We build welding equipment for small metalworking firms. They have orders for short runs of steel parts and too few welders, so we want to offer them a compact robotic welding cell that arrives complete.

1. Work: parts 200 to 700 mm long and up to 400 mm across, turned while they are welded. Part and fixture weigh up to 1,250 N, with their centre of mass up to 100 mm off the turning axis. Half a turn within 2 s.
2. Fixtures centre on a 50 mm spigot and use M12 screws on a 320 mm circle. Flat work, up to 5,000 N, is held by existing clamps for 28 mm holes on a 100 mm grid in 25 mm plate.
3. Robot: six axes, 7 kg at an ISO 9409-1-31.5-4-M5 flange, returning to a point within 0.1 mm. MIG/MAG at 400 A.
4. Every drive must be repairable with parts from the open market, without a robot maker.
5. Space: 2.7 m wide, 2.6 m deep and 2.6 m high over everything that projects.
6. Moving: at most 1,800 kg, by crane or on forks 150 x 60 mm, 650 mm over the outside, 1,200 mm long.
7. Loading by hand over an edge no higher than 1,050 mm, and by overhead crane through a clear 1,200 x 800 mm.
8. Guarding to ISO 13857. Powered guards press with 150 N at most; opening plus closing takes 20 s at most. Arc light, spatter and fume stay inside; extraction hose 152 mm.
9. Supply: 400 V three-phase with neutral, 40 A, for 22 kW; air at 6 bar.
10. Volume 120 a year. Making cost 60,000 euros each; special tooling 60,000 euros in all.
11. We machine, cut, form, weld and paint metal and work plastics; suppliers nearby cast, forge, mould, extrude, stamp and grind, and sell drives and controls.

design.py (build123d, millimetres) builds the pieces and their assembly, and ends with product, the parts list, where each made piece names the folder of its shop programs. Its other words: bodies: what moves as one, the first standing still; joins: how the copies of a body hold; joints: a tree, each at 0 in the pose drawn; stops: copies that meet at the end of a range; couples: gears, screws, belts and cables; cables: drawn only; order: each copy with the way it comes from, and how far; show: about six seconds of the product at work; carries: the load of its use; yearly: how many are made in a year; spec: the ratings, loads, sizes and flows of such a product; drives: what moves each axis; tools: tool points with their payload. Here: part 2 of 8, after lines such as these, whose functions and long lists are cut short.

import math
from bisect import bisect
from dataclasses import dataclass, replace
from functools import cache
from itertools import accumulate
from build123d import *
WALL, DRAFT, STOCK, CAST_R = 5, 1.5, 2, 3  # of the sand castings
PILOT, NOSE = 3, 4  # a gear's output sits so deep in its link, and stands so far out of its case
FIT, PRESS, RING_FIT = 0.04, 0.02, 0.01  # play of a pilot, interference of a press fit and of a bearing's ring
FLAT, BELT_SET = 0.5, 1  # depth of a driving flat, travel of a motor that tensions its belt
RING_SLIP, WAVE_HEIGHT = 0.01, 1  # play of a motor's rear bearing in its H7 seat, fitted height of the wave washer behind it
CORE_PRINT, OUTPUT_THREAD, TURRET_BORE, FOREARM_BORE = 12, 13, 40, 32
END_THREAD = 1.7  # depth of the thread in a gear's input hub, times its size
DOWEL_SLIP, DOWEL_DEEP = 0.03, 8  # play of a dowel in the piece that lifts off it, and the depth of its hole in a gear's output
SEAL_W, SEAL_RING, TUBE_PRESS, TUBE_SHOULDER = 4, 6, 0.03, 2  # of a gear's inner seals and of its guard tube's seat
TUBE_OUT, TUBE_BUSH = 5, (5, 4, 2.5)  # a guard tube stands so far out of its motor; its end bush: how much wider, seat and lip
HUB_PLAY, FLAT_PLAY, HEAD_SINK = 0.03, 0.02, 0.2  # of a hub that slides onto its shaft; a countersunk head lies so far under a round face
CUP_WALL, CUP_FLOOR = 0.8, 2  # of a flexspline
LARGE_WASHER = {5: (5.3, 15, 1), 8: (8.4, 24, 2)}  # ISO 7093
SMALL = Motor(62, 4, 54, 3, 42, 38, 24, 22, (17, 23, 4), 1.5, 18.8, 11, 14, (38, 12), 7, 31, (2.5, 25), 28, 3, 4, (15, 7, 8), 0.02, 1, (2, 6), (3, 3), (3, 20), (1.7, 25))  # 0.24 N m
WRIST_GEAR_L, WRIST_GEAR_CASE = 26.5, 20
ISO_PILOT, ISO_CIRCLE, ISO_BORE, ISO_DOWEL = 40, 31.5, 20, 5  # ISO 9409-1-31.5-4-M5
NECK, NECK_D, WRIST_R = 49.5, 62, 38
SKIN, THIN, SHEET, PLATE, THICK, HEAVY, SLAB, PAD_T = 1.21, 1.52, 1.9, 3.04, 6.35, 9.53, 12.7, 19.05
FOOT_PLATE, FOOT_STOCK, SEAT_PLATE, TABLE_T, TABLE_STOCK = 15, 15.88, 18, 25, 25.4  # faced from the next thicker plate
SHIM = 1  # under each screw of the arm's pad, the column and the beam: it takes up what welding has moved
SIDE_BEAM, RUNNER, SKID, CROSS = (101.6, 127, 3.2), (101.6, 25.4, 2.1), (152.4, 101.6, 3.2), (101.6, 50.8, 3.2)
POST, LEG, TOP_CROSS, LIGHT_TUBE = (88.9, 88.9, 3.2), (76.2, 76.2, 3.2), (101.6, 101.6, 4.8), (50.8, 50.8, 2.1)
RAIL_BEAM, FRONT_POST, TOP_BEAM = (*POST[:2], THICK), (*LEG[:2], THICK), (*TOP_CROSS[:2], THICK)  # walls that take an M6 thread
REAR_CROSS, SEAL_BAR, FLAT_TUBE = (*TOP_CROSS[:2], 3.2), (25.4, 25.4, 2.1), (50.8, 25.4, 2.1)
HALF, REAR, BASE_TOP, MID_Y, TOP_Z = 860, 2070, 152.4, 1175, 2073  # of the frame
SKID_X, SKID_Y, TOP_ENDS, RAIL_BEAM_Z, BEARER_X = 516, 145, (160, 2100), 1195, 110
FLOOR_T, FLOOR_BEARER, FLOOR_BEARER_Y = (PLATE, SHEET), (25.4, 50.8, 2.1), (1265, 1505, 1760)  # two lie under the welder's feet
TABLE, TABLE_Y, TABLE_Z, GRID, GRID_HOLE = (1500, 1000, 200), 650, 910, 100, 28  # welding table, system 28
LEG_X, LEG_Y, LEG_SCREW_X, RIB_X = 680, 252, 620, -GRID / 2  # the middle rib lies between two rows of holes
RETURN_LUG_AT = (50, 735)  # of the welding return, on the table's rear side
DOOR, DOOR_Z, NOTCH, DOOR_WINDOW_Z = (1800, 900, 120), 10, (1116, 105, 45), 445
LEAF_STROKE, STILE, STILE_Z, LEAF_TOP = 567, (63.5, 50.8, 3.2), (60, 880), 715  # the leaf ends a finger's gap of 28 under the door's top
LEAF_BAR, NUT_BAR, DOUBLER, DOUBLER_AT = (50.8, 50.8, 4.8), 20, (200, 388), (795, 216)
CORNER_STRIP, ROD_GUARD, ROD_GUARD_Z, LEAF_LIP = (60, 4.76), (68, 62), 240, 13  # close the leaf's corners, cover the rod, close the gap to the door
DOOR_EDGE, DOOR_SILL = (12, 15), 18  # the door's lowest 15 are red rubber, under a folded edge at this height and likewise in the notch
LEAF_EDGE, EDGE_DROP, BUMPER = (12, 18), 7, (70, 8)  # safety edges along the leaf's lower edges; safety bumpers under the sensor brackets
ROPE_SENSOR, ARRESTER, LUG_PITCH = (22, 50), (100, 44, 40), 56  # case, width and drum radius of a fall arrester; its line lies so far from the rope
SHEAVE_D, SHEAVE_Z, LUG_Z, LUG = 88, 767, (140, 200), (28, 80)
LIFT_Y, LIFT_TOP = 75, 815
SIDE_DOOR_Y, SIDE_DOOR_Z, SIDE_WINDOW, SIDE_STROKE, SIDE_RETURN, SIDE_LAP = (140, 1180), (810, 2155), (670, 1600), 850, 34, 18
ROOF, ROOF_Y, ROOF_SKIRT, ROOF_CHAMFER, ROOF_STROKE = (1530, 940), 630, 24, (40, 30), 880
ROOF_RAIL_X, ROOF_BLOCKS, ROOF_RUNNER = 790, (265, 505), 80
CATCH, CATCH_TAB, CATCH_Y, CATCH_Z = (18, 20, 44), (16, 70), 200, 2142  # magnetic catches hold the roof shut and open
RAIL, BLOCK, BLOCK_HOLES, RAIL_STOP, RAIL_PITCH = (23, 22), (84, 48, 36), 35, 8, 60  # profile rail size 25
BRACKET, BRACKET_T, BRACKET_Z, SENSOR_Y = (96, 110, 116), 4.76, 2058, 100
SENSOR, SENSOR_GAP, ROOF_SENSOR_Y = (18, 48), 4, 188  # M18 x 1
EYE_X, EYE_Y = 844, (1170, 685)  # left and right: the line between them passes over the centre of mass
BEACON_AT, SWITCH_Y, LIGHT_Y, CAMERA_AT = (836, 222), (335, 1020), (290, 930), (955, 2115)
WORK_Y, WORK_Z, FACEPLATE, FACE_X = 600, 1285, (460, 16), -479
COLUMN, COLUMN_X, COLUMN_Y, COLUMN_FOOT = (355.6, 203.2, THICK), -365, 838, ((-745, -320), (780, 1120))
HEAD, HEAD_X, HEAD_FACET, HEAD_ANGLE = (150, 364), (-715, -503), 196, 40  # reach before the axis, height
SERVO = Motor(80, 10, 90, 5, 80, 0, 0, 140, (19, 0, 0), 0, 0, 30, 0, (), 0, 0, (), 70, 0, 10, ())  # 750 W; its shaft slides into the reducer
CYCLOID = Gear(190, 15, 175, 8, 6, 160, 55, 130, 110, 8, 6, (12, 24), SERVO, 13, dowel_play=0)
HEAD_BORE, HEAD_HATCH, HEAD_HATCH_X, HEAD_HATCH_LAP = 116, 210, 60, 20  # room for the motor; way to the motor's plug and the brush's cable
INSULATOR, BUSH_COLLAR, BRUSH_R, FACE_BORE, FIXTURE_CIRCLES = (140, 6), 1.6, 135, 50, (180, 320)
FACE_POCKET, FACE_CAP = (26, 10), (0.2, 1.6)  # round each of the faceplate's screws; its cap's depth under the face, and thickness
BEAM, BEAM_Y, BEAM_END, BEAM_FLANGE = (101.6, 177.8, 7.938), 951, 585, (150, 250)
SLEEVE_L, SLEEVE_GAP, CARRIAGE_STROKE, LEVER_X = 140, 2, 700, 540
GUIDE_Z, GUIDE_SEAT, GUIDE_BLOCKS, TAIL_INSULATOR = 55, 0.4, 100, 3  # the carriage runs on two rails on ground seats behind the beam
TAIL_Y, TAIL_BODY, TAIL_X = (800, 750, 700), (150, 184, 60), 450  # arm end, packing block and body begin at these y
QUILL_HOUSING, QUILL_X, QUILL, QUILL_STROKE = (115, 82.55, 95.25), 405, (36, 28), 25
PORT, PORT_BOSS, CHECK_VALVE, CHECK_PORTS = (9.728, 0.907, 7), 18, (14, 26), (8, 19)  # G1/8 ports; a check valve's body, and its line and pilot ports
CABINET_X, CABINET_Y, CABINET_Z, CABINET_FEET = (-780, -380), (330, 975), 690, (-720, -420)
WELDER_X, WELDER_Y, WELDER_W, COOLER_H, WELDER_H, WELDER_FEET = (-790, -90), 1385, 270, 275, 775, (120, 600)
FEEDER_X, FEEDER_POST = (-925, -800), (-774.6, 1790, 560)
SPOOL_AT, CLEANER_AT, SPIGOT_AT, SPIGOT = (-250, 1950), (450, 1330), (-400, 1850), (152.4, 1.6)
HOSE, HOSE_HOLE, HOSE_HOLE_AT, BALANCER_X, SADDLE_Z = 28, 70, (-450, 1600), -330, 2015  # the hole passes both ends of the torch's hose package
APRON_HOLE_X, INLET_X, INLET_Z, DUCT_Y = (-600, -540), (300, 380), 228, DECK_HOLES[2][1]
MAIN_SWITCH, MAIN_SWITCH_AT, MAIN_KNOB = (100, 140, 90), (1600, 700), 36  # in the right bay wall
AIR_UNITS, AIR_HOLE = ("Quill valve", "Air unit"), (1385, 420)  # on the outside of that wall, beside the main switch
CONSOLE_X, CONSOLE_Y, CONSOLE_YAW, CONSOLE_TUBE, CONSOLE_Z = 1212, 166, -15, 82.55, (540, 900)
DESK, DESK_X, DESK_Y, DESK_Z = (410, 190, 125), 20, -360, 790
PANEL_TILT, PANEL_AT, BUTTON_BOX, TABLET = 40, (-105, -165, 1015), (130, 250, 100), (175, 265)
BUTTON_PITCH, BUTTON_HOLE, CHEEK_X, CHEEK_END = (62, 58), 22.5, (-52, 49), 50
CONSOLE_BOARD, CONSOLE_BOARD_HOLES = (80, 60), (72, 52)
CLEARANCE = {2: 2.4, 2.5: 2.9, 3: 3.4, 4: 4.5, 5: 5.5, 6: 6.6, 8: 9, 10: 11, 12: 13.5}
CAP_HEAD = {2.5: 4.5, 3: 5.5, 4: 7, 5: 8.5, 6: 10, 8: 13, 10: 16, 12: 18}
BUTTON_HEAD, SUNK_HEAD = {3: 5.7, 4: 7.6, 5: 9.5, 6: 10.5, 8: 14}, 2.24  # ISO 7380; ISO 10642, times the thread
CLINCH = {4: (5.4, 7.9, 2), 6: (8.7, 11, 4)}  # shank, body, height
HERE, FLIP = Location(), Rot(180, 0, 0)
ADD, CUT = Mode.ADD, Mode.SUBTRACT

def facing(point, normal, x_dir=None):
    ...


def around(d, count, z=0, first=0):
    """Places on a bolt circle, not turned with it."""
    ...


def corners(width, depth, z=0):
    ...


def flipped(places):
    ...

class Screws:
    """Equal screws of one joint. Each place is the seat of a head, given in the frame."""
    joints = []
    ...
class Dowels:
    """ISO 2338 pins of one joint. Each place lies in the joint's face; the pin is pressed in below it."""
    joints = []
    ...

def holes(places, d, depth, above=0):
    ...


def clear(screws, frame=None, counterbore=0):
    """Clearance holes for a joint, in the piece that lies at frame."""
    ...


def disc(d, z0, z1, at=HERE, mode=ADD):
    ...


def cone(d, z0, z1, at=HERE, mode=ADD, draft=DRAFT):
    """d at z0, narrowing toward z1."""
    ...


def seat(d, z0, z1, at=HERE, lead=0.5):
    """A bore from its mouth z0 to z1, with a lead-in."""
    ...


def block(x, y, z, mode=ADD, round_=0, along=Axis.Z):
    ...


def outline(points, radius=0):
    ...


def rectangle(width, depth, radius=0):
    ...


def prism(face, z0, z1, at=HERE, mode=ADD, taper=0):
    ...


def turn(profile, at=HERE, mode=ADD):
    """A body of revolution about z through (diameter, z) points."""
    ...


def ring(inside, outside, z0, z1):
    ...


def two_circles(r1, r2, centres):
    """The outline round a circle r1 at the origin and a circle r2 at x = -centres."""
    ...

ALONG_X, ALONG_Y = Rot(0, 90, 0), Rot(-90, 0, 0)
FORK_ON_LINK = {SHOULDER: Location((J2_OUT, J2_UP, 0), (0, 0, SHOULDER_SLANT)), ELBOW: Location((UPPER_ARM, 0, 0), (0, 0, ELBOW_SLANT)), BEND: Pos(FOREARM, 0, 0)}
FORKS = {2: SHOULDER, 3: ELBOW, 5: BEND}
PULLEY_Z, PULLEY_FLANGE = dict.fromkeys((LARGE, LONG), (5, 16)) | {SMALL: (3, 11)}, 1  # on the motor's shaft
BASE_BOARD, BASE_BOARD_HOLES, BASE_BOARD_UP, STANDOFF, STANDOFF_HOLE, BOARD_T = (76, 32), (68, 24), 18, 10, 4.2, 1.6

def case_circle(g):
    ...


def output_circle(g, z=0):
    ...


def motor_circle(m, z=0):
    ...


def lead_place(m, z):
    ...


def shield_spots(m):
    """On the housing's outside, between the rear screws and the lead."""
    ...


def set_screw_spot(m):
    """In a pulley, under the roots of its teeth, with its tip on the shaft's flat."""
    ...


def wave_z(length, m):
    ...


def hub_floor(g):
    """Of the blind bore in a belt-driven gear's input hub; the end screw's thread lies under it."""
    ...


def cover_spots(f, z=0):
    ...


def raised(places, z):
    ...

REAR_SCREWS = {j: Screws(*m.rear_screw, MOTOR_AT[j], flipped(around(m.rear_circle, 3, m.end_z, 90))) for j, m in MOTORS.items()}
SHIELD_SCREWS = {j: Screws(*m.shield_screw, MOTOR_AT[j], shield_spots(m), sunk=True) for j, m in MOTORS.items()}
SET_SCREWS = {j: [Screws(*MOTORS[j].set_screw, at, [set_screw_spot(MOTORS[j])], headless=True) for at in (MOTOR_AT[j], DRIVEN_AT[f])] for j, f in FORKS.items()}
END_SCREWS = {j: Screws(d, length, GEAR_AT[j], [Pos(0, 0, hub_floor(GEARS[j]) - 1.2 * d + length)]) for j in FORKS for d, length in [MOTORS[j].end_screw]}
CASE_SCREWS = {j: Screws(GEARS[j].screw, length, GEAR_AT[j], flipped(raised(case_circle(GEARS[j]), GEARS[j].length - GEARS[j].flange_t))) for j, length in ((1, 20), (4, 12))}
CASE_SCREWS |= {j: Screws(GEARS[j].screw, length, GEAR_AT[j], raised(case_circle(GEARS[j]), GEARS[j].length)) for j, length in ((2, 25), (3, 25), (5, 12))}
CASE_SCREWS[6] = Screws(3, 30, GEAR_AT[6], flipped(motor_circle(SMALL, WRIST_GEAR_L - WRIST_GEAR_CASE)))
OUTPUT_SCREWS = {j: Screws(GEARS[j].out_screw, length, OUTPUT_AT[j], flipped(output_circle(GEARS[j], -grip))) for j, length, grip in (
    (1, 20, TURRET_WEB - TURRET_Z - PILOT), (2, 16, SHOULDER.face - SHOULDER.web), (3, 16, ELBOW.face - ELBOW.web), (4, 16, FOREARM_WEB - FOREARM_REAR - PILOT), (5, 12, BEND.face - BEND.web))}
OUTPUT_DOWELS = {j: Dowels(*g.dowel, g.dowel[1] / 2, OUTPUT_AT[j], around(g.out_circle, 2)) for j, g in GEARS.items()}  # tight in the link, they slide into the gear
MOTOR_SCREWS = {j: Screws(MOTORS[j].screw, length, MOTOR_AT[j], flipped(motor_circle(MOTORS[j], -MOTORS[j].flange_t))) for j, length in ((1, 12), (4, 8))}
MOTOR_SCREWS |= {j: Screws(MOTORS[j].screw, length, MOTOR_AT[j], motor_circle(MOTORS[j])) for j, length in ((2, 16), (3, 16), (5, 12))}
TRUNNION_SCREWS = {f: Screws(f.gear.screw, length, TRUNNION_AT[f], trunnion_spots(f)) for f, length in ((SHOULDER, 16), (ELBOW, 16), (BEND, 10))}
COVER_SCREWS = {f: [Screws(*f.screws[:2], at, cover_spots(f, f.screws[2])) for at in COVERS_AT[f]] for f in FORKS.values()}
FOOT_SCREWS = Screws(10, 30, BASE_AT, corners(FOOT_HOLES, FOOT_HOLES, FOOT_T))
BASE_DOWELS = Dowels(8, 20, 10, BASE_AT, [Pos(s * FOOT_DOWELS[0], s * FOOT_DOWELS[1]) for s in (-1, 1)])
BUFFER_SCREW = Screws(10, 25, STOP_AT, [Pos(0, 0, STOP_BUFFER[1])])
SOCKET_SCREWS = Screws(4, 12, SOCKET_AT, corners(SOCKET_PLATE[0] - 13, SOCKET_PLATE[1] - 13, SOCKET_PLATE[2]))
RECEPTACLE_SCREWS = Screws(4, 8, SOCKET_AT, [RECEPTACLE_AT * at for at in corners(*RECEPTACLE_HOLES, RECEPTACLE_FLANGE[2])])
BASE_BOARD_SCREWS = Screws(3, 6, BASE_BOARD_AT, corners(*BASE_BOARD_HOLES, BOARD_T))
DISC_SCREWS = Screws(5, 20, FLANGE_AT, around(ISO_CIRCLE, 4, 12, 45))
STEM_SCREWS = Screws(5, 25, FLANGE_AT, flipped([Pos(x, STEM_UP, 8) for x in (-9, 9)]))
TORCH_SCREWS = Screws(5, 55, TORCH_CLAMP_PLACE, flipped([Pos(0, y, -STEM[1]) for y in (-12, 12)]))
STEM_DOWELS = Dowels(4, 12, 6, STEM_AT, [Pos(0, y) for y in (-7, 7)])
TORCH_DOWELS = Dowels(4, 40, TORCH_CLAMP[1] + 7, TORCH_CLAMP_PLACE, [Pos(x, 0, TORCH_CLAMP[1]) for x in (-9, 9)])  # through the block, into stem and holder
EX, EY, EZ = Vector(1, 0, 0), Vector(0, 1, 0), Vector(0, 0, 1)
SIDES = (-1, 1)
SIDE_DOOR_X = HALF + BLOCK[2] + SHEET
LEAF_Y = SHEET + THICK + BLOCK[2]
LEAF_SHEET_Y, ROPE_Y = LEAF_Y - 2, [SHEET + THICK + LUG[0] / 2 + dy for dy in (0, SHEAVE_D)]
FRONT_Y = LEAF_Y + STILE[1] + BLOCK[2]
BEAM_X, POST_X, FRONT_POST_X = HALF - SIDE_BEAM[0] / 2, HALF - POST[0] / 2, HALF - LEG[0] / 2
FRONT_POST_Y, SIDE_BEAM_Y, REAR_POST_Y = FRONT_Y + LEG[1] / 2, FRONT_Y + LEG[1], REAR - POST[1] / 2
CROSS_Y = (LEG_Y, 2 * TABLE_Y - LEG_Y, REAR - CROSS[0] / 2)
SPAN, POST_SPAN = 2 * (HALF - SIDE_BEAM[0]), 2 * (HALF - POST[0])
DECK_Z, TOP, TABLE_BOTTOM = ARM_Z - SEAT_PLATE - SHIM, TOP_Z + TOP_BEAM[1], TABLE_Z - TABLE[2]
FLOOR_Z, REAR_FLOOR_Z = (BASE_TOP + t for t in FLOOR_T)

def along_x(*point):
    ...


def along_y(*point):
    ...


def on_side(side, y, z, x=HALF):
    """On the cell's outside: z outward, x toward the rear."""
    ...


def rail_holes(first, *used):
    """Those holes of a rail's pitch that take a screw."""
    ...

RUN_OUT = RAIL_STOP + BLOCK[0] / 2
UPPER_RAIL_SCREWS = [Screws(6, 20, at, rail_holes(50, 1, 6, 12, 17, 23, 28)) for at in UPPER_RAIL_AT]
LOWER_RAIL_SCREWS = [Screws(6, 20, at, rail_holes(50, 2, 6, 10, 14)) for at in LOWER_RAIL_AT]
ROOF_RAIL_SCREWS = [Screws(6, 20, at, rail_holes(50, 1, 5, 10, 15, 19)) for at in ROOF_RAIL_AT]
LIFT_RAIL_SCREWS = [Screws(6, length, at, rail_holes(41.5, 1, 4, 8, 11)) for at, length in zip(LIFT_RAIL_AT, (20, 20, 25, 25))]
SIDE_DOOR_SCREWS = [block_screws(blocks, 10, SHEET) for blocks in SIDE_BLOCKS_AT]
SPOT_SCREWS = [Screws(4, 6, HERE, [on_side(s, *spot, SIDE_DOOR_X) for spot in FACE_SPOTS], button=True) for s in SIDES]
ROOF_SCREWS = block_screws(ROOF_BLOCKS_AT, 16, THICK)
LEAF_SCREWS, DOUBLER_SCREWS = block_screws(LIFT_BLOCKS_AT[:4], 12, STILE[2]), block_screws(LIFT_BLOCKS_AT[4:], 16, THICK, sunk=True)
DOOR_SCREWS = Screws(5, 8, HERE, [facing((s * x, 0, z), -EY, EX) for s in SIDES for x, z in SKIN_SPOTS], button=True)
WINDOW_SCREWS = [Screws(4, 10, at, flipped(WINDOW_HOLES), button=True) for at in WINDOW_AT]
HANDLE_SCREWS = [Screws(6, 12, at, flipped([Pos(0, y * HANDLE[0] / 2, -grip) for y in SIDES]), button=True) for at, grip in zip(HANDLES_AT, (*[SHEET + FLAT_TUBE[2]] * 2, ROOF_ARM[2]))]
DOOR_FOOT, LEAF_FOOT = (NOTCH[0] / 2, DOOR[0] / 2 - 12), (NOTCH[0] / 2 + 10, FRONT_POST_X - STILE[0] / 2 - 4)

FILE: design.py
DOOR_EDGE_AT = [Pos(s * sum(DOOR_FOOT) / 2, 0, DOOR_SILL - DOOR_EDGE[1]) for s in SIDES]
DOOR_NOTCH_EDGE_AT, LEAF_NOTCH_EDGE_AT = Pos(0, 0, NOTCH[1]), Pos(0, LEAF_SHEET_Y - LEAF_EDGE[0], NOTCH[1] + 5 - EDGE_DROP)
LEAF_EDGE_AT = [Pos(s * sum(LEAF_FOOT) / 2, LEAF_SHEET_Y + THIN, DOOR_Z + 5 - EDGE_DROP) for s in SIDES]
CORNER_STRIP_AT = [on_side(s, FRONT_Y - 1.5 - CORNER_STRIP[0] / 2, sum(STILE_Z) / 2, FRONT_POST_X + STILE[0] / 2) for s in SIDES]
LEAF_BAR_Z = STILE_Z[1] - LEAF_BAR[1]
LEAF_BAR_AT = along_x(STILE[0] / 2 - FRONT_POST_X, LEAF_Y + STILE[1] / 2, LEAF_BAR_Z + LEAF_BAR[1] / 2)
ROPE_X = HALF - LEG[0] - LUG[0] / 2
ARRESTER_X = ROPE_X - LUG_PITCH
SHEAVE_AT = [Pos(s * ROPE_X, sum(ROPE_Y) / 2, LEAF_BAR_Z) for s in SIDES]
ARRESTER_AT = [Pos(s * ARRESTER_X, ROPE_Y[0] + ARRESTER[2], LEAF_BAR_Z) for s in SIDES]
SHEAVE_SCREWS = Screws(8, 16, HERE, [at * Pos(0, 0, LEAF_BAR[2]) for at in SHEAVE_AT + ARRESTER_AT])
DOOR_LUG_AT = [Location((s * ROPE_X, ROPE_Y[0], LUG_Z[0]), (0, 0, s * 90)) for s in SIDES]
POST_LUG_AT = [Pos(s * ROPE_X, ROPE_Y[1], LUG_Z[1]) for s in SIDES]
ROPE_SENSOR_AT = raised(POST_LUG_AT, THICK)
LIFT_AT = Pos(0, LIFT_Y, SKID[1] + HEAVY)
LIFT_SCREWS = Screws(6, 20, LIFT_AT, [Pos(x, y, 12) for x in (-45, 45) for y in (-16, 16)])
ROD_GUARD_AT = facing((0, LEAF_SHEET_Y + THIN + ROD_GUARD[1], (ROD_GUARD_Z + LEAF_BAR_Z) / 2), -EY, EX)
CATCH_X = TOP_BEAM[0] - HALF
CATCH_AT = [facing((CATCH_X, y, CATCH_Z), EX, EY) for y in (CATCH_Y - CATCH[1] / 2, CATCH_Y + THICK + ROOF_STROKE + CATCH[1] / 2)]
CATCH_SCREWS = Screws(4, 25, HERE, [at * Pos(0, y, CATCH[0]) for at in CATCH_AT for y in (-15, 15)])
CATCH_TAB_AT = along_y(CATCH_X + 3 + CATCH_TAB[0] / 2, CATCH_Y, TOP + BLOCK[2] - CATCH_TAB[1] / 2)
BALANCER_AT = along_y(BALANCER_X, MID_Y + TOP_CROSS[0] / 2, TOP_Z + TOP_CROSS[1] / 2)
BALANCER_SCREWS = Screws(6, 12, BALANCER_AT, [Pos(x, 0, 5) for x in (-58, 58)])
ROD_SCREW = Screws(10, 20, HERE, [Pos(0, LIFT_Y, LEAF_BAR_Z + LEAF_BAR[2])])
BRACKET_AT = [Pos(s * BEAM_X, TOP_ENDS[0], BRACKET_Z) for s in SIDES]
SENSOR_AT = [*(Pos(s * BEAM_X, SENSOR_Y, DOOR_Z + DOOR[1] + 2 * LEAF_STROKE + SENSOR_GAP) for s in SIDES), Pos(ROOF_RAIL_X, ROOF_SENSOR_Y, TOP + BLOCK[2] - SENSOR_GAP) * FLIP]
SENSOR_NUT_AT = [Pos(at.position.X, at.position.Y, z) for at, z in zip(SENSOR_AT, (BRACKET_Z + BRACKET_T, BRACKET_Z + BRACKET_T, TOP))]
BRACKET_WAYS = [facing((s * BEAM_X, TOP_ENDS[0] - BRACKET_T, TOP - 40), -EY) for s in SIDES]
EYE_AT = [Pos(s * EYE_X, y, TOP) for s, y in zip(SIDES, EYE_Y)]
SWITCH_AT = [Pos(s * (HALF - 16), y, TOP) for s in SIDES for y in SWITCH_Y]
SWITCH_SCREWS = Screws(4, 20, HERE, [at * Pos(0, y, 14) for at in SWITCH_AT for y in (-30, 30)])
TAG_AT = [[Pos(s * (SIDE_DOOR_X - 20), y, SIDE_DOOR_Z[1]) for y in SWITCH_Y] for s in SIDES]
TAG_SCREWS = [Screws(4, 20, HERE, [at * Pos(0, y, 14) for at in tags for y in (-30, 30)]) for tags in TAG_AT]
LIGHT_AT = Pos(HALF - TOP_BEAM[0] + 28, sum(LIGHT_Y) / 2, TOP_Z)
LIGHT_SCREWS = Screws(5, 12, LIGHT_AT, flipped([Pos(0, s * (LIGHT_Y[1] - LIGHT_Y[0] + 20) / 2, -4) for s in SIDES]))
CAMERA_PLACE = facing((HALF - TOP_BEAM[0], *CAMERA_AT), -EX, EY)
CAMERA_SCREWS = Screws(5, 12, CAMERA_PLACE, [Pos(-70, y, 5) for y in (-18, 18)])
UNIT_WAYS = [SWITCH_AT[:2], [*SWITCH_AT[2:], LIGHT_AT * FLIP, CAMERA_PLACE]]
DUCT_WAYS = [facing((s * (HALF - TOP_BEAM[0]), DUCT_Y, TOP_Z + TOP_BEAM[1] / 2), -s * EX) for s in SIDES]
SEAL_BAR_AT = along_x(-SPAN / 2, MID_Y - 28, TOP + SEAL_BAR[1] / 2)
SEAL_BAR_SCREWS = Screws(5, 12, HERE, [Pos(x, SEAL_BAR_AT.position.Y, TOP + SEAL_BAR[2]) for x in (-650, 0, 650)])

TABLE_AT, TABLE_FRONT, TABLE_END = Pos(0, TABLE_Y, TABLE_Z - TABLE_T), TABLE_Y - TABLE[1] / 2, TABLE[0] / 2
LEGS = [(s, y) for s in SIDES for y in CROSS_Y[:2]]
TABLE_SCREWS = Screws(12, 25, HERE, flipped([Pos(s * LEG_SCREW_X, y, TABLE_BOTTOM - HEAVY) for s, y in LEGS]))
TABLE_SIDE_AT = [facing((0, TABLE_Y + s * TABLE[1] / 2, TABLE_BOTTOM), -s * EY, s * EX) for s in SIDES]
RETURN_LUG_PLACE = along_y(RETURN_LUG_AT[0], TABLE_FRONT + TABLE[1], RETURN_LUG_AT[1])
RETURN_SCREW = Screws(10, 20, RETURN_LUG_PLACE, [Pos(0, 0, 4)])
COLUMN_Z = TABLE_Z + SHIM + FOOT_PLATE
COLUMN_AT = Pos(COLUMN_X - COLUMN[0] / 2, COLUMN_Y + COLUMN[1] / 2, COLUMN_Z)
COLUMN_H = WORK_Z + HEAD[1] / 2 + 10 - COLUMN_Z
COLUMN_SCREWS = Screws(12, 35, HERE, [Pos(x, y, COLUMN_Z) for x in (-700, -400) for y in (800, 1100)])
COLUMN_DOWELS = Dowels(10, 24, 12, HERE, [Pos(-650, y, TABLE_Z) for y in (800, 1100)])
WORK_AT = along_x(0, WORK_Y, WORK_Z)  # z along the work axis, x toward the rear
FACEPLATE_AT = WORK_AT * Pos(0, 0, FACE_X - FACEPLATE[1])
INSULATOR_AT = FACEPLATE_AT * Pos(0, 0, -INSULATOR[1])
CYCLOID_AT = INSULATOR_AT * FLIP
SERVO_AT = INSULATOR_AT * Pos(0, 0, -CYCLOID.length)
HEAD_PLATE_AT = SERVO_AT * Pos(0, 0, PILOT - PAD_T)
SERVO_SCREWS = Screws(5, 16, SERVO_AT, flipped(motor_circle(SERVO, -SERVO.flange_t)))
CYCLOID_SCREWS = Screws(8, 30, CYCLOID_AT, flipped(raised(case_circle(CYCLOID), CYCLOID.length - CYCLOID.flange_t)))
FACE_WASHER_Z = INSULATOR[1] + FACEPLATE[1] - FACE_POCKET[1] + BUSH_COLLAR
FACE_SCREWS = Screws(8, 25, CYCLOID_AT, flipped(output_circle(CYCLOID, -FACE_WASHER_Z - LARGE_WASHER[8][2])), button=True)
FACE_DOWELS = Dowels(*CYCLOID.dowel, DOWEL_DEEP, CYCLOID_AT, flipped(around(CYCLOID.out_circle, 2)), "Ceramic dowel")  # they carry the torque, and insulate
BRUSH_AT = SERVO_AT * Pos(0, -BRUSH_R, PILOT)
RETURN_HOLE, AIR_PORTS = Pos(110, -BRUSH_R), (11, 100)
HEAD_LID_AT = WORK_AT * Pos(0, 0, HEAD_X[0] + 2)
HEAD_COVER_AT = HEAD_LID_AT * Pos(HEAD_HATCH_X, 0, -PLATE)
HEAD_COVER_SCREWS = Screws(4, 10, HEAD_COVER_AT, flipped(corners(*[HEAD_HATCH + HEAD_HATCH_LAP] * 2)), button=True)
APRON_HOLE_Z = (TABLE_Z - 10 + DECK_Z - POST[1]) / 2
COLUMN_WAYS = [*(facing((SERVO_AT.position.X - 95, COLUMN_Y, z), -EY) for z in (WORK_Z, WORK_Z - BRUSH_R)), *(facing((x, COLUMN_Y + COLUMN[1], APRON_HOLE_Z), EY) for x in APRON_HOLE_X)]
BRUSH_SCREWS = Screws(6, 20, BRUSH_AT, [Pos(x, 0, 8) for x in (-32, 32)])
BEAM_PAD_AT = along_x(COLUMN_X, BEAM_Y, WORK_Z)
BEAM_FLANGE_AT = BEAM_PAD_AT * Pos(0, 0, SEAT_PLATE + SHIM)
BEAM_AT = BEAM_FLANGE_AT * Pos(0, 0, FOOT_PLATE)

BEAM_L = BEAM_END - BEAM_AT.position.X
BEAM_SCREWS = Screws(10, 30, BEAM_FLANGE_AT, corners(100, 214, FOOT_PLATE))
BEAM_DOWELS = Dowels(8, 20, 10, BEAM_FLANGE_AT, [Pos(0, s * 107, -SHIM) for s in SIDES])
GUIDE_L, GUIDE_Y = GUIDE_BLOCKS + CARRIAGE_STROKE + 2 * RUN_OUT, BEAM_Y + BEAM[0] / 2 - GUIDE_SEAT
GUIDE_AT = [facing((BEAM_END - GUIDE_L, GUIDE_Y, WORK_Z + s * GUIDE_Z), EY, EX) for s in SIDES]
GUIDE_BLOCKS_AT = [at * Pos(GUIDE_L - RUN_OUT - x, 0) for at in GUIDE_AT for x in (GUIDE_BLOCKS, 0)]
GUIDE_SCREWS = [Screws(6, 20, at, rail_holes(20, 0, 2, 4, 7, 9, 11, 13)) for at in GUIDE_AT]
TAIL_MID, SLEEVE_Y = BEAM_END - SLEEVE_L / 2, (BEAM_Y - BEAM[0] / 2 - SLEEVE_GAP, GUIDE_Y + BLOCK[2])
SLEEVE_H, TAIL_ARM = BEAM[1] + 2 * (SLEEVE_GAP + SLAB), SLEEVE_Y[0] - SLAB - TAIL_Y[0]
SLEEVE_AT, SLEEVE_BACK_AT = facing((TAIL_MID, SLEEVE_Y[0], WORK_Z), -EY, EX), facing((TAIL_MID, SLEEVE_Y[1], WORK_Z), EY, EX)
SLEEVE_CHEEK_AT = [Pos(TAIL_MID, sum(SLEEVE_Y) / 2, WORK_Z + s * (SLEEVE_H - SLAB) / 2 - SLAB / 2) for s in SIDES]
SLEEVE_SCREWS = Screws(6, 25, SLEEVE_BACK_AT, [Pos(x, s * (SLEEVE_H - SLAB) / 2, FOOT_PLATE) for x in (-55, 0, 55) for s in SIDES])
CARRIAGE_SCREWS = Screws(6, 25, HERE, [at * hole for at in GUIDE_BLOCKS_AT for hole in corners(BLOCK_HOLES, BLOCK_HOLES, BLOCK[2] + FOOT_PLATE)])
LEVER_AT = [facing((LEVER_X, BEAM_Y, WORK_Z + s * BEAM[1] / 2), s * EZ, EX) for s in SIDES]
TAIL_AT = [facing((TAIL_MID, y, WORK_Z), -EY, EX) for y in TAIL_Y]
TAIL_SCREWS = Screws(6, 80, TAIL_AT[2], corners(60, 108, 20))
HOUSING_AT = WORK_AT * Pos(0, 0, QUILL_X)
HOUSING_SCREWS = Screws(6, 50, TAIL_AT[2], flipped([Pos(x - TAIL_MID, y, 8) for x in (462, 505) for y in (-30, 30)]))
RETAINER_AT = HOUSING_AT * Pos(0, 0, -THICK)
RETAINER_SCREWS = Screws(4, 16, RETAINER_AT, flipped(corners(54, 54)))
PORT_AT = [Pos(0, 0, QUILL_HOUSING[0] + dz) * ALONG_X * Pos(0, 0, PORT_BOSS) for dz in AIR_PORTS]
CHECK_VALVE_AT = [HOUSING_AT * at for at in PORT_AT]

CABINET_BOTTOM = FLOOR_Z + FLAT_TUBE[1]
CABINET_MID = (sum(CABINET_Y) / 2, (CABINET_BOTTOM + CABINET_Z) / 2)
CABINET_AT = facing((CABINET_X[1], *CABINET_MID), -EX, -EY)  # on its back wall, z toward its door
CABINET_SIZE = (CABINET_Y[1] - CABINET_Y[0], CABINET_Z - CABINET_BOTTOM, CABINET_X[1] - CABINET_X[0] - SHEET - 3)
CABINET_DOOR_AT = facing((CABINET_X[0], *CABINET_MID), EX, EY)
CABINET_FOOT_AT = [along_y(x, CABINET_Y[0] - 32, FLOOR_Z + FLAT_TUBE[1] / 2) for x in CABINET_FEET]
CABINET_FOOT_SCREWS = Screws(6, 10, HERE, [Pos(x, y, FLOOR_Z + FLAT_TUBE[2]) for x in CABINET_FEET for y in (CABINET_Y[0] - 14, CABINET_Y[1] + 14)])
CABINET_DOOR_SCREWS = Screws(4, 8, CABINET_AT, [facing((s * (CABINET_SIZE[0] / 2 + SHEET + 0.3), y, CABINET_SIZE[2] - 11), s * EX, EY) for s in SIDES for y in (-180, 180)], button=True)
CONTROLS = {  # width, height, depth, and place on the cabinet's back wall or on the bay wall
    "Servo amplifier": ((300, 200, 180), (-120, 110)), "Safety controller": ((140, 110, 120), (180, 130)),
    "Power supply": ((110, 125, 120), (180, -110)), "Contactor": ((55, 90, 110), (60, -110)), "Breakers": ((126, 90, 80), (-70, -110)),
    "Quill valve": ((30, 80, 60), (1350, 600)), "Air unit": ((70, 100, 80), (1460, 600)), "Fuse terminals": ((36, 70, 60), (-160, -110)),
    "Door drive": ((55, 160, 150), (70, 110)), "Door contactor": ((45, 80, 100), (285, 130)), "Welder contactor": ((60, 100, 120), (280, -110))}
CONTROL_AT = {name: on_side(1, *at, HALF - 6) if name in AIR_UNITS else CABINET_AT * Pos(*at, SHEET) for name, (_, at) in CONTROLS.items()}
AIR_HOLE_AT = on_side(1, *AIR_HOLE, HALF - 6)
CONTROL_SCREWS = {name: Screws(4, 8, CONTROL_AT[name], [Pos(0, s * (size[1] / 2 + 9), 3) for s in SIDES]) for name, (size, _) in CONTROLS.items()}
CABINET_PORTS = [Pos(x, -215) for x in range(-280, 0, 60)]
CABINET_SIDE_AT = [CABINET_AT * facing((s * CABINET_SIZE[0] / 2, 0, (CABINET_SIZE[2] + 2 * SHEET) / 2), -s * EX, EZ) for s in SIDES]
VENT = Pos(90, -160)  # low in the front side for the fan, high in the rear one
EARTH_AT = [CABINET_AT * Pos(40, -215), CABINET_DOOR_AT * Pos(-60, -200), Pos(60, 560, BASE_TOP)]  # cabinet, its door, frame
EARTH_SHEETS = (SHEET, SHEET, PLATE)
MAIN_SWITCH_PLACE = facing((HALF - 6 - THIN, *MAIN_SWITCH_AT), -EX, -EY)
MAIN_SWITCH_SCREWS = Screws(4, 10, MAIN_SWITCH_PLACE, flipped(corners(70, 110, -THIN)), button=True)
WELDER_AT = Pos(WELDER_X[0], WELDER_Y, REAR_FLOOR_Z)
WELDER_SCREWS = Screws(6, 12, WELDER_AT, [Pos(x, s * (WELDER_W / 2 + 12), 5) for x in WELDER_FEET for s in SIDES])
FEEDER_POST_AT = Pos(*FEEDER_POST[:2], BASE_TOP)
FEEDER_AT = facing((FEEDER_X[1], FEEDER_POST[1], 450), -EX, -EY)
FEEDER_SCREWS = Screws(6, 12, FEEDER_AT, flipped([Pos(0, y, -LIGHT_TUBE[2]) for y in (-70, 70)]), button=True)
SPOOL_PLACE = Location((*SPOOL_AT, REAR_FLOOR_Z), (0, 0, 180))
SPOOL_SCREWS = Screws(6, 12, SPOOL_PLACE, [Pos(x, 75, 5) for x in (-70, 70)])
CLEANER_PLACE = Pos(*CLEANER_AT, DECK_Z + SHEET)
CLEANER_SCREWS = Screws(4, 10, CLEANER_PLACE, [Pos(x, 0, 5) for x in (-75, 75)])

CONSOLE_AT = Location((CONSOLE_X, CONSOLE_Y, 0), (0, 0, CONSOLE_YAW))
WALL_FLANGE_AT = on_side(1, CONSOLE_Y, CONSOLE_Z[0])
WALL_FLANGE_SCREWS = Screws(6, 16, WALL_FLANGE_AT * Pos(FRONT_POST_Y - CONSOLE_Y, 0), corners(34, 124, HEAVY))
POST_WAYS = [WALL_FLANGE_AT, WALL_FLANGE_AT * Pos(0, 0, -LEG[0]) * FLIP]
CONSOLE_ELBOW_AT = Pos(CONSOLE_X, CONSOLE_Y, CONSOLE_Z[0])
CONSOLE_ELBOW_SCREWS = Screws(6, 12, CONSOLE_ELBOW_AT, [facing((x, CONSOLE_TUBE / 2 + 5, z), EY, EX) for x, z in ((-100, 0), (-70, 0), (0, 40))], button=True)
TRAY_AT = CONSOLE_AT * Pos(0, 0, CONSOLE_Z[1] + THICK)
TRAY_SCREWS = Screws(6, 10, TRAY_AT, corners(72, 90, PLATE))
DESK_AT = CONSOLE_AT * Pos(DESK_X, DESK_Y + DESK[1], DESK_Z)
DESK_SCREWS = Screws(5, 12, DESK_AT, [facing((x, PLATE, z), EY, EX) for x in (-150, 110) for z in (80, 105)])
PANEL_PLACE = CONSOLE_AT * Pos(*PANEL_AT) * Rot(PANEL_TILT, 0, 0)  # under the button box
BOX_AT = PANEL_PLACE * Pos(0, 0, BUTTON_BOX[2]) * Rot(0, 180, 0)
BOX_SCREWS = Screws(3, 6, PANEL_PLACE, [facing((x, s * BUTTON_BOX[1] / 2, 15), s * EY, EX) for s in SIDES for x in (-35, 35)], button=True)
BUTTON_AT = [PANEL_PLACE * Pos(x * BUTTON_PITCH[0] / 2, y * BUTTON_PITCH[1], BUTTON_BOX[2]) for y in (1.5, 0.5, -0.5, -1.5) for x in SIDES]
TABLET_AT = PANEL_PLACE * Pos((BUTTON_BOX[0] + TABLET[0]) / 2 + 4, -5, 0)
TABLET_SCREWS = Screws(4, 12, TABLET_AT, flipped(corners(75, 75, -PLATE)))  # VESA 75
PANEL_HOLE, PENDANT_HOLE, DESK_LEAD_AT = 80, Pos(20, 55), DESK_AT * facing((-DESK_X, 0, 80), -EY)  # cable ways
CONSOLE_WAYS = [*(at * Pos(0, 0, -PLATE) * FLIP for at in (PANEL_PLACE * Pos(0, PANEL_HOLE), TABLET_AT * PENDANT_HOLE)), DESK_LEAD_AT * Pos(0, 0, -PLATE) * FLIP,
                DESK_LEAD_AT * Pos(0, 0, DESK_Y + DESK[1] + CONSOLE_TUBE / 2)]  # two in the panel, one each in tray and post
CONSOLE_BOARD_AT = PANEL_PLACE * Pos(0, 0, STANDOFF - PLATE)
CONSOLE_BOARD_SCREWS = Screws(3, 6, CONSOLE_BOARD_AT, corners(*CONSOLE_BOARD_HOLES, BOARD_T))


def clinched(screws, grip, t):
    """Places of the nuts behind a sheet t, which lies grip under the screws' heads."""
    return [at * Pos(0, 0, -grip - t) * FLIP for at in screws.places]


CLINCH_NUTS = {  # sheets too thin for a thread: size and places
    "Front floor": (6, clinched(CABINET_FOOT_SCREWS, FLAT_TUBE[2], PLATE)), "Rear floor": (6, clinched(WELDER_SCREWS, 5, FLOOR_T[1]) + clinched(SPOOL_SCREWS, 5, FLOOR_T[1])),
    "Deck": (4, clinched(CLEANER_SCREWS, 5, SHEET)), "Cabinet body": (4, [at for name in CONTROLS if name not in AIR_UNITS for at in clinched(CONTROL_SCREWS[name], 3, SHEET)]),
    "Bay wall": (4, [at for name in AIR_UNITS for at in clinched(CONTROL_SCREWS[name], 3, THIN)]),
    "Cabinet side-1": (4, clinched(CABINET_DOOR_SCREWS, SHEET + 0.3, SHEET)[:2]), "Cabinet side-2": (4, clinched(CABINET_DOOR_SCREWS, SHEET + 0.3, SHEET)[2:]),
    **{f"{hand} door": (4, clinched(tags, 14, SHEET) + clinched(spots, 0, SHEET)) for hand, tags, spots in zip(("Left", "Right"), TAG_SCREWS, SPOT_SCREWS)},
    "Headstock lid": (4, clinched(HEAD_COVER_SCREWS, PLATE, PLATE))}


def clinch_places(d):
    return [at for size, places in CLINCH_NUTS.values() if size == d for at in places]


def clinch_holes(sheet, frame):
    d, places = CLINCH_NUTS[sheet]
    holes([frame.inverse() * at for at in places], CLINCH[d][0], PLATE)


def ways(places, d, frame, depth=10):
    holes([frame.inverse() * at for at in places], d, depth)


# ---------------------------------------------------------------- standard parts
@cache
def make_cap_screw(d, length):
    with BuildPart() as screw:
        head = CAP_HEAD[d]
        turn([(0, -length), (0.77 * d, -length), (d, 0.12 * d - length), (d, 0), (head, 0), (head, 0.9 * d), (head - 0.18 * d, d), (0, d)])
        prism(hexagon(0.83 * d), 0.45 * d, d, mode=CUT)
    return screw.part


@cache
def make_button_screw(d, length):
    with BuildPart() as screw:
        head = BUTTON_HEAD[d]
        turn([(0, -length), (0.77 * d, -length), (d, 0.12 * d - length), (d, 0), (head, 0), (head, 0.08 * d), (0.9 * head, 0.22 * d), (0.8 * d, 0.55 * d), (0, 0.55 * d)])
        prism(hexagon(0.62 * d), 0.2 * d, d, mode=CUT)
    return screw.part


def make_countersunk_screw(d, length):
    with BuildPart() as screw:
        turn([(0, -length), (0.77 * d, -length), (d, 0.12 * d - length), (d, (1 - SUNK_HEAD) * d / 2), (SUNK_HEAD * d, 0), (0, 0)])
        prism(hexagon(0.67 * d), -0.4 * d, 0, mode=CUT)
    return screw.part


def make_set_screw(d, length):
    with BuildPart() as screw:
        turn([(0, -length), (0.65 * d, -length), (d, 0.18 * d - length), (d, -0.1 * d), (0.8 * d, 0), (0, 0)])
        prism(hexagon(d / 2), -0.4 * d, 0, mode=CUT)
    return screw.part


def make_washer(d):
    bore, outside, t = LARGE_WASHER[d]
    return ring(bore, outside, 0, t)


def make_shim(d):
    """Peeled to suit when its seat is aligned."""
    return ring(CLEARANCE[d], 3 * d, 0, SHIM)


def hexagon(flats):
    return outline([tuple(Vector(flats / math.sqrt(3), 0).rotate(Axis.Z, 60 * k))[:2] for k in range(6)])


def make_inner_ring(bore, outside, width):
    return ring(bore, bore + 0.32 * (outside - bore), 0, width)


def make_outer_ring(bore, outside, width):
    return ring(bore + 0.32 * (outside - bore) + 0.1, outside, 0, width)


def make_standoff():
    return ring(3, STANDOFF_HOLE, 0, STANDOFF)


def make_dowel(d, length):
    with BuildPart() as pin:
        turn([(0, 0), (0.8 * d, 0), (d, d / 10), (d, length - d / 10), (0.8 * d, length), (0, length)])
    return pin.part


def make_nut(d, flats, high):
    with BuildPart() as nut:
        prism(hexagon(flats), 0, high)
        if d <= 8:
            turn([(0, 0), (flats, 0), (1.16 * flats, d / 10), (1.16 * flats, high - d / 10), (flats, high), (0, high)], mode=Mode.INTERSECT)
        disc(d, 0, high, mode=CUT)
    return nut.part


def make_clinch_nut(d):
    shank, outside, high = CLINCH[d]
    with BuildPart() as nut:
        turn([(d, -0.9), (shank, -0.9), (shank, 0), (outside, 0), (outside, high), (d, high)])
    return nut.part


def make_bush(hole, length, wall, collar=0):
    """Rubber lining of a cable's hole; its mouth is z = 0."""
    with BuildPart() as bush:
        disc(hole + 0.2, -length, 0)
        if collar:
            disc(hole + 2 * collar, 0, collar)
        disc(hole - 2 * wall, -length, collar, mode=CUT)
    return bush.part


# ---------------------------------------------------------------- servo motors
def driving_flat(m, z0, z1, play=0):
    block((-m.journal / 2 - 0.2, -m.flat - play), (-m.journal / 4, m.journal / 4), (z0, z1), CUT)


def hub_bore(m, z0, z1, pressed=False):
    """Slides onto the shaft, and is driven by its flat."""
    with BuildPart(mode=Mode.PRIVATE) as bore:
        disc(m.journal - m.press if pressed else m.journal + HUB_PLAY, z0, z1)
        driving_flat(m, z0, z1, 0 if pressed else FLAT_PLAY)
    add(bore.part, mode=CUT)


def rotor_flats(m):
    return (1, m.shaft_out), (m.end_z + 1, m.brake_z)


def make_motor_housing(m):
    spigot, pilot, outer, neck = m.spigot - FIT, m.body - FIT, m.bearing[1] - RING_FIT, m.bearing[1] - 3.5
    with BuildPart() as housing:
        turn([(neck, 1.5), (spigot - 0.8, 1.5), (spigot, 1.1), (spigot, 0), (m.flange, 0), (m.flange, -m.flange_t), (pilot, -m.flange_t), (pilot, m.housing_z + 0.3),
              (pilot - 0.6, m.housing_z), (m.stator + FIT + 0.6, m.housing_z), (m.stator + FIT, m.housing_z + 0.3), (m.stator + FIT, m.stator_z), (outer + 1, m.stator_z),
              (outer, m.stator_z + 0.5), (outer, -m.lip), (neck, -m.lip)])
        holes(motor_circle(m), m.screw + BELT_SET, m.flange_t)
        d = m.shield_screw[0]
        holes(shield_spots(m), CLEARANCE[d], 2 * d)
        for at in shield_spots(m):
            cone(SUNK_HEAD * d + 1, 0.5, -0.8 * d, at, CUT, draft=45)
    return housing.part


def make_end_shield(m):
    """Its spigot centres it, and three screws through the housing hold it against the brake's torque. The rear bearing slides in it."""
    spigot, outer, floor = m.stator + FIT - PRESS, m.rear_seat, m.washer_z
    with BuildPart() as shield:
        turn([(outer + 1, m.shield_z), (spigot - 1, m.shield_z), (spigot, m.shield_z - 0.5), (spigot, m.housing_z), (m.body - 1, m.housing_z), (m.body - 1, m.brake_z),
              (outer - 3.5, m.brake_z), (outer - 3.5, floor), (outer, floor), (outer, m.shield_z - 0.5)])
        holes(around(m.rear_circle, 3, m.shield_z, 90), m.rear_screw[0], m.shield_z - m.brake_z)
        holes([lead_place(m, m.shield_z)], m.tail + 2, m.shield_z - m.brake_z)
        holes(shield_spots(m), m.shield_screw[0], sum(m.shield_screw))
    return shield.part


def make_wave_washer(m):
    """Split, so that it clings in the end shield's seat. It presses on the rear bearing's outer ring, and so preloads both bearings.
    Drawn as a plain ring of its fitted height"""
    return ring(m.rear_seat - 3.5, m.rear_seat, m.washer_z, m.washer_z + WAVE_HEIGHT)


def make_lead_bush(m):
    return make_bush(m.tail + 2, m.shield_z - m.brake_z, 0.9)


def make_rotor_shaft(m):
    journal, front, rear = m.journal, -m.lip - m.bearing[2], m.end_z + 1
    with BuildPart() as shaft:
        turn([(m.shaft_bore, m.shaft_out), (journal - 1, m.shaft_out), (journal, m.shaft_out - 0.5), (journal, front), (m.seat - FIT, front), (m.seat - FIT, m.shield_z),
              (journal, m.shield_z), (journal, rear + 0.5), (journal - 1, rear), (m.shaft_bore, rear)])
        for span in rotor_flats(m):
            driving_flat(m, *span)
    return shaft.part


def make_stator(m):
    """Laminated core between two potted winding heads."""
    head, z0, z1 = m.stack / 8, m.stator_z - m.stack, m.stator_z
    with BuildPart() as stator:
        turn([(m.stator_bore + 3, z1), (m.stator, z1), (m.stator, z0 + head), (m.stator - 3, z0 + head), (m.stator - 3, z0), (m.stator_bore + 3, z0),
              (m.stator_bore, z0 + head), (m.stator_bore, z1 - head)])
    return stator.part


def make_magnet_ring(m):
    return ring(m.seat, m.stator_bore - 0.6, m.stator_z - 7 * m.stack / 8, m.stator_z - m.stack / 8)


def rear_unit(m, z0, z1):
    """Case of a brake or an encoder, round its disc."""
    with BuildPart() as case:
        disc(m.brake[0], z0, z1)
        disc(m.seat + 0.1, z0, z1, mode=CUT)
        disc(m.rear_circle - 6, z1 - 4.1, z1 - 1.9, mode=CUT)
        holes(around(m.rear_circle, 3, z1, 90), CLEARANCE[m.rear_screw[0]], z1 - z0)
        holes([lead_place(m, z1)], m.tail + 0.5, z1 - z0)
    return case.part


def rear_disc(m, z0, z1, pressed):
    with BuildPart() as hub:
        disc(m.seat, z0 + 1.5, z1 - 0.5)
        disc(m.rear_circle - 6.2, z1 - 4, z1 - 2)
        if pressed:
            hub_bore(m, z0, z1, pressed)
        else:
            disc(m.bearing[0] + FIT, z0, z1, mode=CUT)
    return hub.part


def make_brake(m):
    return rear_unit(m, m.encoder_z, m.brake_z)


def make_brake_disc(m):
    return rear_disc(m, m.encoder_z, m.brake_z, pressed=True)


def motor_socket(m, mode=ADD):
    """One corner is cut off as its key."""
    x, y = m.plug[0] / 2 - 1, m.plug[1] / 2 - 1
    prism(outline([(-x, -y), (x, -y), (x, y - 1.5), (x - 1.5, y), (-x, y)]), 0, -3, lead_place(m, m.end_z), mode)


def make_encoder(m):
    """Its socket takes winding, brake and encoder."""
    with BuildPart() as encoder:
        add(rear_unit(m, m.end_z, m.encoder_z))
        motor_socket(m)
    return encoder.part


def make_motor_plug(m):
    with BuildPart() as plug:
        prism(rectangle(*m.plug[:2], 1), 0, -m.plug[2], lead_place(m, m.end_z))
        motor_socket(m, CUT)
    return plug.part


def make_encoder_disc(m):
    return rear_disc(m, m.end_z, m.encoder_z, pressed=False)


# ---------------------------------------------------------------- strain wave gears and belts
def make_gear_case(g):
    m = g.motor
    with BuildPart() as case:
        turn([(g.output + 8, NOSE), (g.body - 1 - FIT, NOSE), (g.body - FIT, NOSE + 0.5), (g.body - FIT, g.length - g.flange_t), (g.flange, g.length - g.flange_t), (g.flange, g.length),
              (m.spigot, g.length), (m.spigot, g.length - g.back), (g.output + 0.1, g.length - g.back), (g.output + 0.1, NOSE + 4), (g.output + 8, NOSE + 4)])
        holes(raised(case_circle(g), g.length), CLEARANCE[g.screw], g.flange_t)
        if g.cup:
            (d, long, teeth, bore), top = g.cup, g.length - g.back
            disc(d + 0.1, top - teeth, top, mode=CUT)
            disc(bore, top - long - 0.5, top - teeth, mode=CUT)
        if g.hollow or g is CYCLOID:
            holes(motor_circle(m, g.length), m.screw, 2 * m.screw)
    return case.part

def wave_front(g):
    """A wave generator reaches on past the shaft, to hold the inner seal of a hollow gear or the end screw of a belt-driven one."""
    if g.motor.end_screw and not g.hollow:
        return hub_floor(g) - 2 * g.motor.end_screw[0]
    return wave_z(g.length, g.motor) - SEAL_W * bool(g.hollow)


def make_gear_output(g):
    """Output flange, inner race of the crossed roller bearing and flexspline."""
    cup, floor, top = g.motor.spigot + 0.1, wave_front(g) - 0.5, g.length - g.back - 0.1
    with BuildPart() as output:
        turn([(0, 0), (g.output - 1, 0), (g.output, 0.5), (g.output, top), (cup, top), (cup, floor), (0, floor)])
        if g.cup:
            d, long, *_ = g.cup
            disc(d, top - long, top)
            disc(d - 2 * CUP_WALL, top - long + CUP_FLOOR, top, mode=CUT)
        holes(flipped(output_circle(g)), g.out_screw, OUTPUT_THREAD)
        if g.dowel:
            holes(flipped(around(g.out_circle, 2)), g.dowel[0] + g.dowel_play, DOWEL_DEEP)
        if g.hollow:
            disc(g.sleeve, floor, floor + SEAL_W)
            seat(g.hollow, floor + SEAL_W, TUBE_SHOULDER)
            seat(g.way, 0, TUBE_SHOULDER, lead=1.5)
    return output.part


def make_input_hub(length, m):
    """Of a gear that is sealed within itself."""
    with BuildPart() as hub:
        disc(m.spigot - 0.1, wave_z(length, m), length - 2)
        hub_bore(m, wave_z(length, m), length - 2)
    return hub.part


def make_wave_generator(g):
    """The input seal runs on its hub."""
    m = g.motor
    with BuildPart() as generator:
        disc(m.spigot - 0.1, wave_front(g), g.length - g.back - 0.2)
        disc(m.spigot - SEAL_RING, wave_front(g), g.length - 2)
        if g.cup:
            d, _, teeth, _ = g.cup
            disc(d - 2 * CUP_WALL - 0.2, g.length - g.back - teeth, g.length - g.back - 0.2)
        hub_bore(m, wave_z(g.length, m) if g.hollow else hub_floor(g), g.length - 2)
        if g.hollow:
            disc(g.sleeve + SEAL_RING, wave_front(g), wave_z(g.length, m), mode=CUT)
        else:
            holes([Pos(0, 0, hub_floor(g))], m.end_screw[0], END_THREAD * m.end_screw[0])
    return generator.part


def make_lip_seal(shaft, bore, at):
    """Its back is the place's z = 0; the oil is toward +z."""
    with BuildPart() as seal:
        turn([(bore, 0), (bore, SEAL_W), (bore - 1.6, SEAL_W), (bore - 1.6, 1.2), (shaft + 2.5, 1.2), (shaft + 2, SEAL_W - 0.5), (shaft - 0.6, SEAL_W - 0.5), (shaft - 0.6, 1.5), (shaft + 0.8, 0)], at)
    return seal.part


def make_output_seal(g):
    return make_lip_seal(g.output, g.output + 8, Pos(0, 0, NOSE))


def make_input_seal(g):
    return make_lip_seal(g.motor.spigot - SEAL_RING, g.motor.spigot, Pos(0, 0, g.length - g.back + SEAL_W) * FLIP)


def make_tube_seal(g):
    """Runs on the gear's own hollow shaft, so the unit is sealed as it comes."""
    return make_lip_seal(g.sleeve, g.sleeve + SEAL_RING, Pos(0, 0, wave_z(g.length, g.motor)) * FLIP)


def make_wrist_gear_case():
    front = WRIST_GEAR_L - WRIST_GEAR_CASE
    with BuildPart() as case:
        turn([(ISO_PILOT + 0.1, front), (NECK_D - 1, front), (NECK_D, front + 0.5), (NECK_D, WRIST_GEAR_L), (SMALL.spigot, WRIST_GEAR_L), (SMALL.spigot, WRIST_GEAR_L - 3), (ISO_PILOT + 0.1, WRIST_GEAR_L - 3)])
        clear(CASE_SCREWS[6])
    return case.part


def make_tool_flange():
    """Output of the wrist gear: ISO 9409-1-31.5-4-M5."""
    with BuildPart() as flange:
        disc(ISO_PILOT, 0, WRIST_GEAR_L - 3.1)
        disc(SMALL.spigot + 0.1, wave_z(WRIST_GEAR_L, SMALL) - 0.5, WRIST_GEAR_L, mode=CUT)
        seat(ISO_BORE, 0, 5)
        holes(flipped(around(ISO_CIRCLE, 4, 0, 45)), 5, OUTPUT_THREAD)
        holes(flipped(around(ISO_CIRCLE, 1, 0, -90)), ISO_DOWEL, 5)
    return flange.part


def make_guard_tube(g):
    """Keeps the cables off the rotor shaft that they pass through. It is pressed into the gear's output, up to a shoulder."""
    return ring(g.way, g.hollow + TUBE_PRESS, TUBE_SHOULDER, g.length - g.motor.end_z + TUBE_OUT)


def make_tube_bush(g):
    """Its rounded lip covers the guard tube's free end, which is z = 0."""
    wider, long, lip = TUBE_BUSH
    with BuildPart() as bush:
        disc(g.hollow + wider, -long, lip)
        disc(g.way - 0.2, 0, lip, mode=CUT)
        fillet(bush.edges().group_by(Axis.Z)[-1].sort_by(SortBy.RADIUS)[0], lip - 0.3)
        seat(g.hollow, -long, 0)
    return bush.part


def input_seats(f):
    m = f.gear.motor
    return (hub_floor(f.gear) + 1, f.gear.length - 2), tuple(f.motor_pad + m.flange_t + z + PULLEY_FLANGE - f.face for z in PULLEY_Z[m])


def make_input_shaft(j):
    """Slides into the wave generator, where its end screw draws the collar tight; carries the driven pulley."""
    f = FORKS[j]
    m, ((start, low), (high, end)) = f.gear.motor, input_seats(f)
    d, collar = m.journal, m.bearing[0] + 4
    with BuildPart() as shaft:
        turn([(0, start), (d - 1, start), (d, start + 0.5), (d, low), (collar, low), (collar, high), (d, high), (d, end - 0.5), (d - 1, end), (0, end)])
        for span in input_seats(f):
            driving_flat(m, *span)
        clear(END_SCREWS[j], counterbore=end)
    return shaft.part


def tip_radius(f, teeth):
    return teeth * f.pitch / math.pi / 2 - 0.127 * f.pitch


def make_pulley(f, teeth):
    m, r = f.gear.motor, tip_radius(f, teeth)
    z0, z1 = PULLEY_Z[m]
    with BuildPart() as pulley:
        disc(2 * r, z0, z1)
        holes(around(2 * r - 0.2 * f.pitch, teeth, z1), 0.6 * f.pitch, z1 - z0)
        disc(2 * r + 4, z0, z0 + PULLEY_FLANGE)
        hub_bore(m, z0, z1)
        holes([set_screw_spot(m)], m.set_screw[0], m.set_screw[1] + FLAT, above=r)
    return pulley.part


def make_belt(f):
    small, large = (tip_radius(f, n) for n in f.teeth)
    z0, z1 = PULLEY_Z[f.gear.motor]
    with BuildPart() as belt:
        prism(two_circles(large + 0.4 * f.pitch, small + 0.4 * f.pitch, f.centres), z0 + PULLEY_FLANGE + 0.5, z1 - 0.5)
        prism(two_circles(large, small, f.centres), z0, z1, mode=CUT)
    return belt.part


# ---------------------------------------------------------------- forks: cheeks, covers, trunnions
def cheek_outline(f, inset=0):
    return two_circles(f.radii[0] - inset, f.radii[1] - inset, f.centres)


def boss_d(f):
    return CAP_HEAD[f.screws[0]] + 7


@cache
def cheek_blanks(f):
    with BuildPart() as cheeks:
        for side in (HERE, FLIP):
            prism(cheek_outline(f, -0.6), f.gap, f.seam + STOCK, side, taper=DRAFT)
    return FORK_ON_LINK[f] * cheeks.part


@cache
def cheek_pockets(f):
    with BuildPart() as pocket:
        prism(cheek_outline(f, f.rim - 0.5), f.seam + 10, f.pad + STOCK, taper=DRAFT)
        for at in cover_spots(f):
            cone(boss_d(f) + 4, f.pad, f.seam + 11, at, CUT, draft=3)
    with BuildPart() as belt_pocket:
        add(pocket.part)
        if f.boss:
            cone(2 * f.radii[1], f.pad, f.motor_pad + STOCK, Pos(-f.centres, 0), CUT, draft=30)
    return [FORK_ON_LINK[f] * belt_pocket.part, FORK_ON_LINK[f] * FLIP * pocket.part]


def cored_cheeks(f):
    """The holes that cores leave for gear, trunnion, motor and cables."""
    for side in (HERE, FLIP):
        at = FORK_ON_LINK[f] * side
        cone(f.gear.body - 2 * STOCK - 1, f.gap - 3, f.seam + CORE_PRINT, at)
        cone(f.gear.motor.body - 2 * STOCK - 1, f.gap - 12, f.seam + CORE_PRINT, at * Pos(-f.centres, 0))
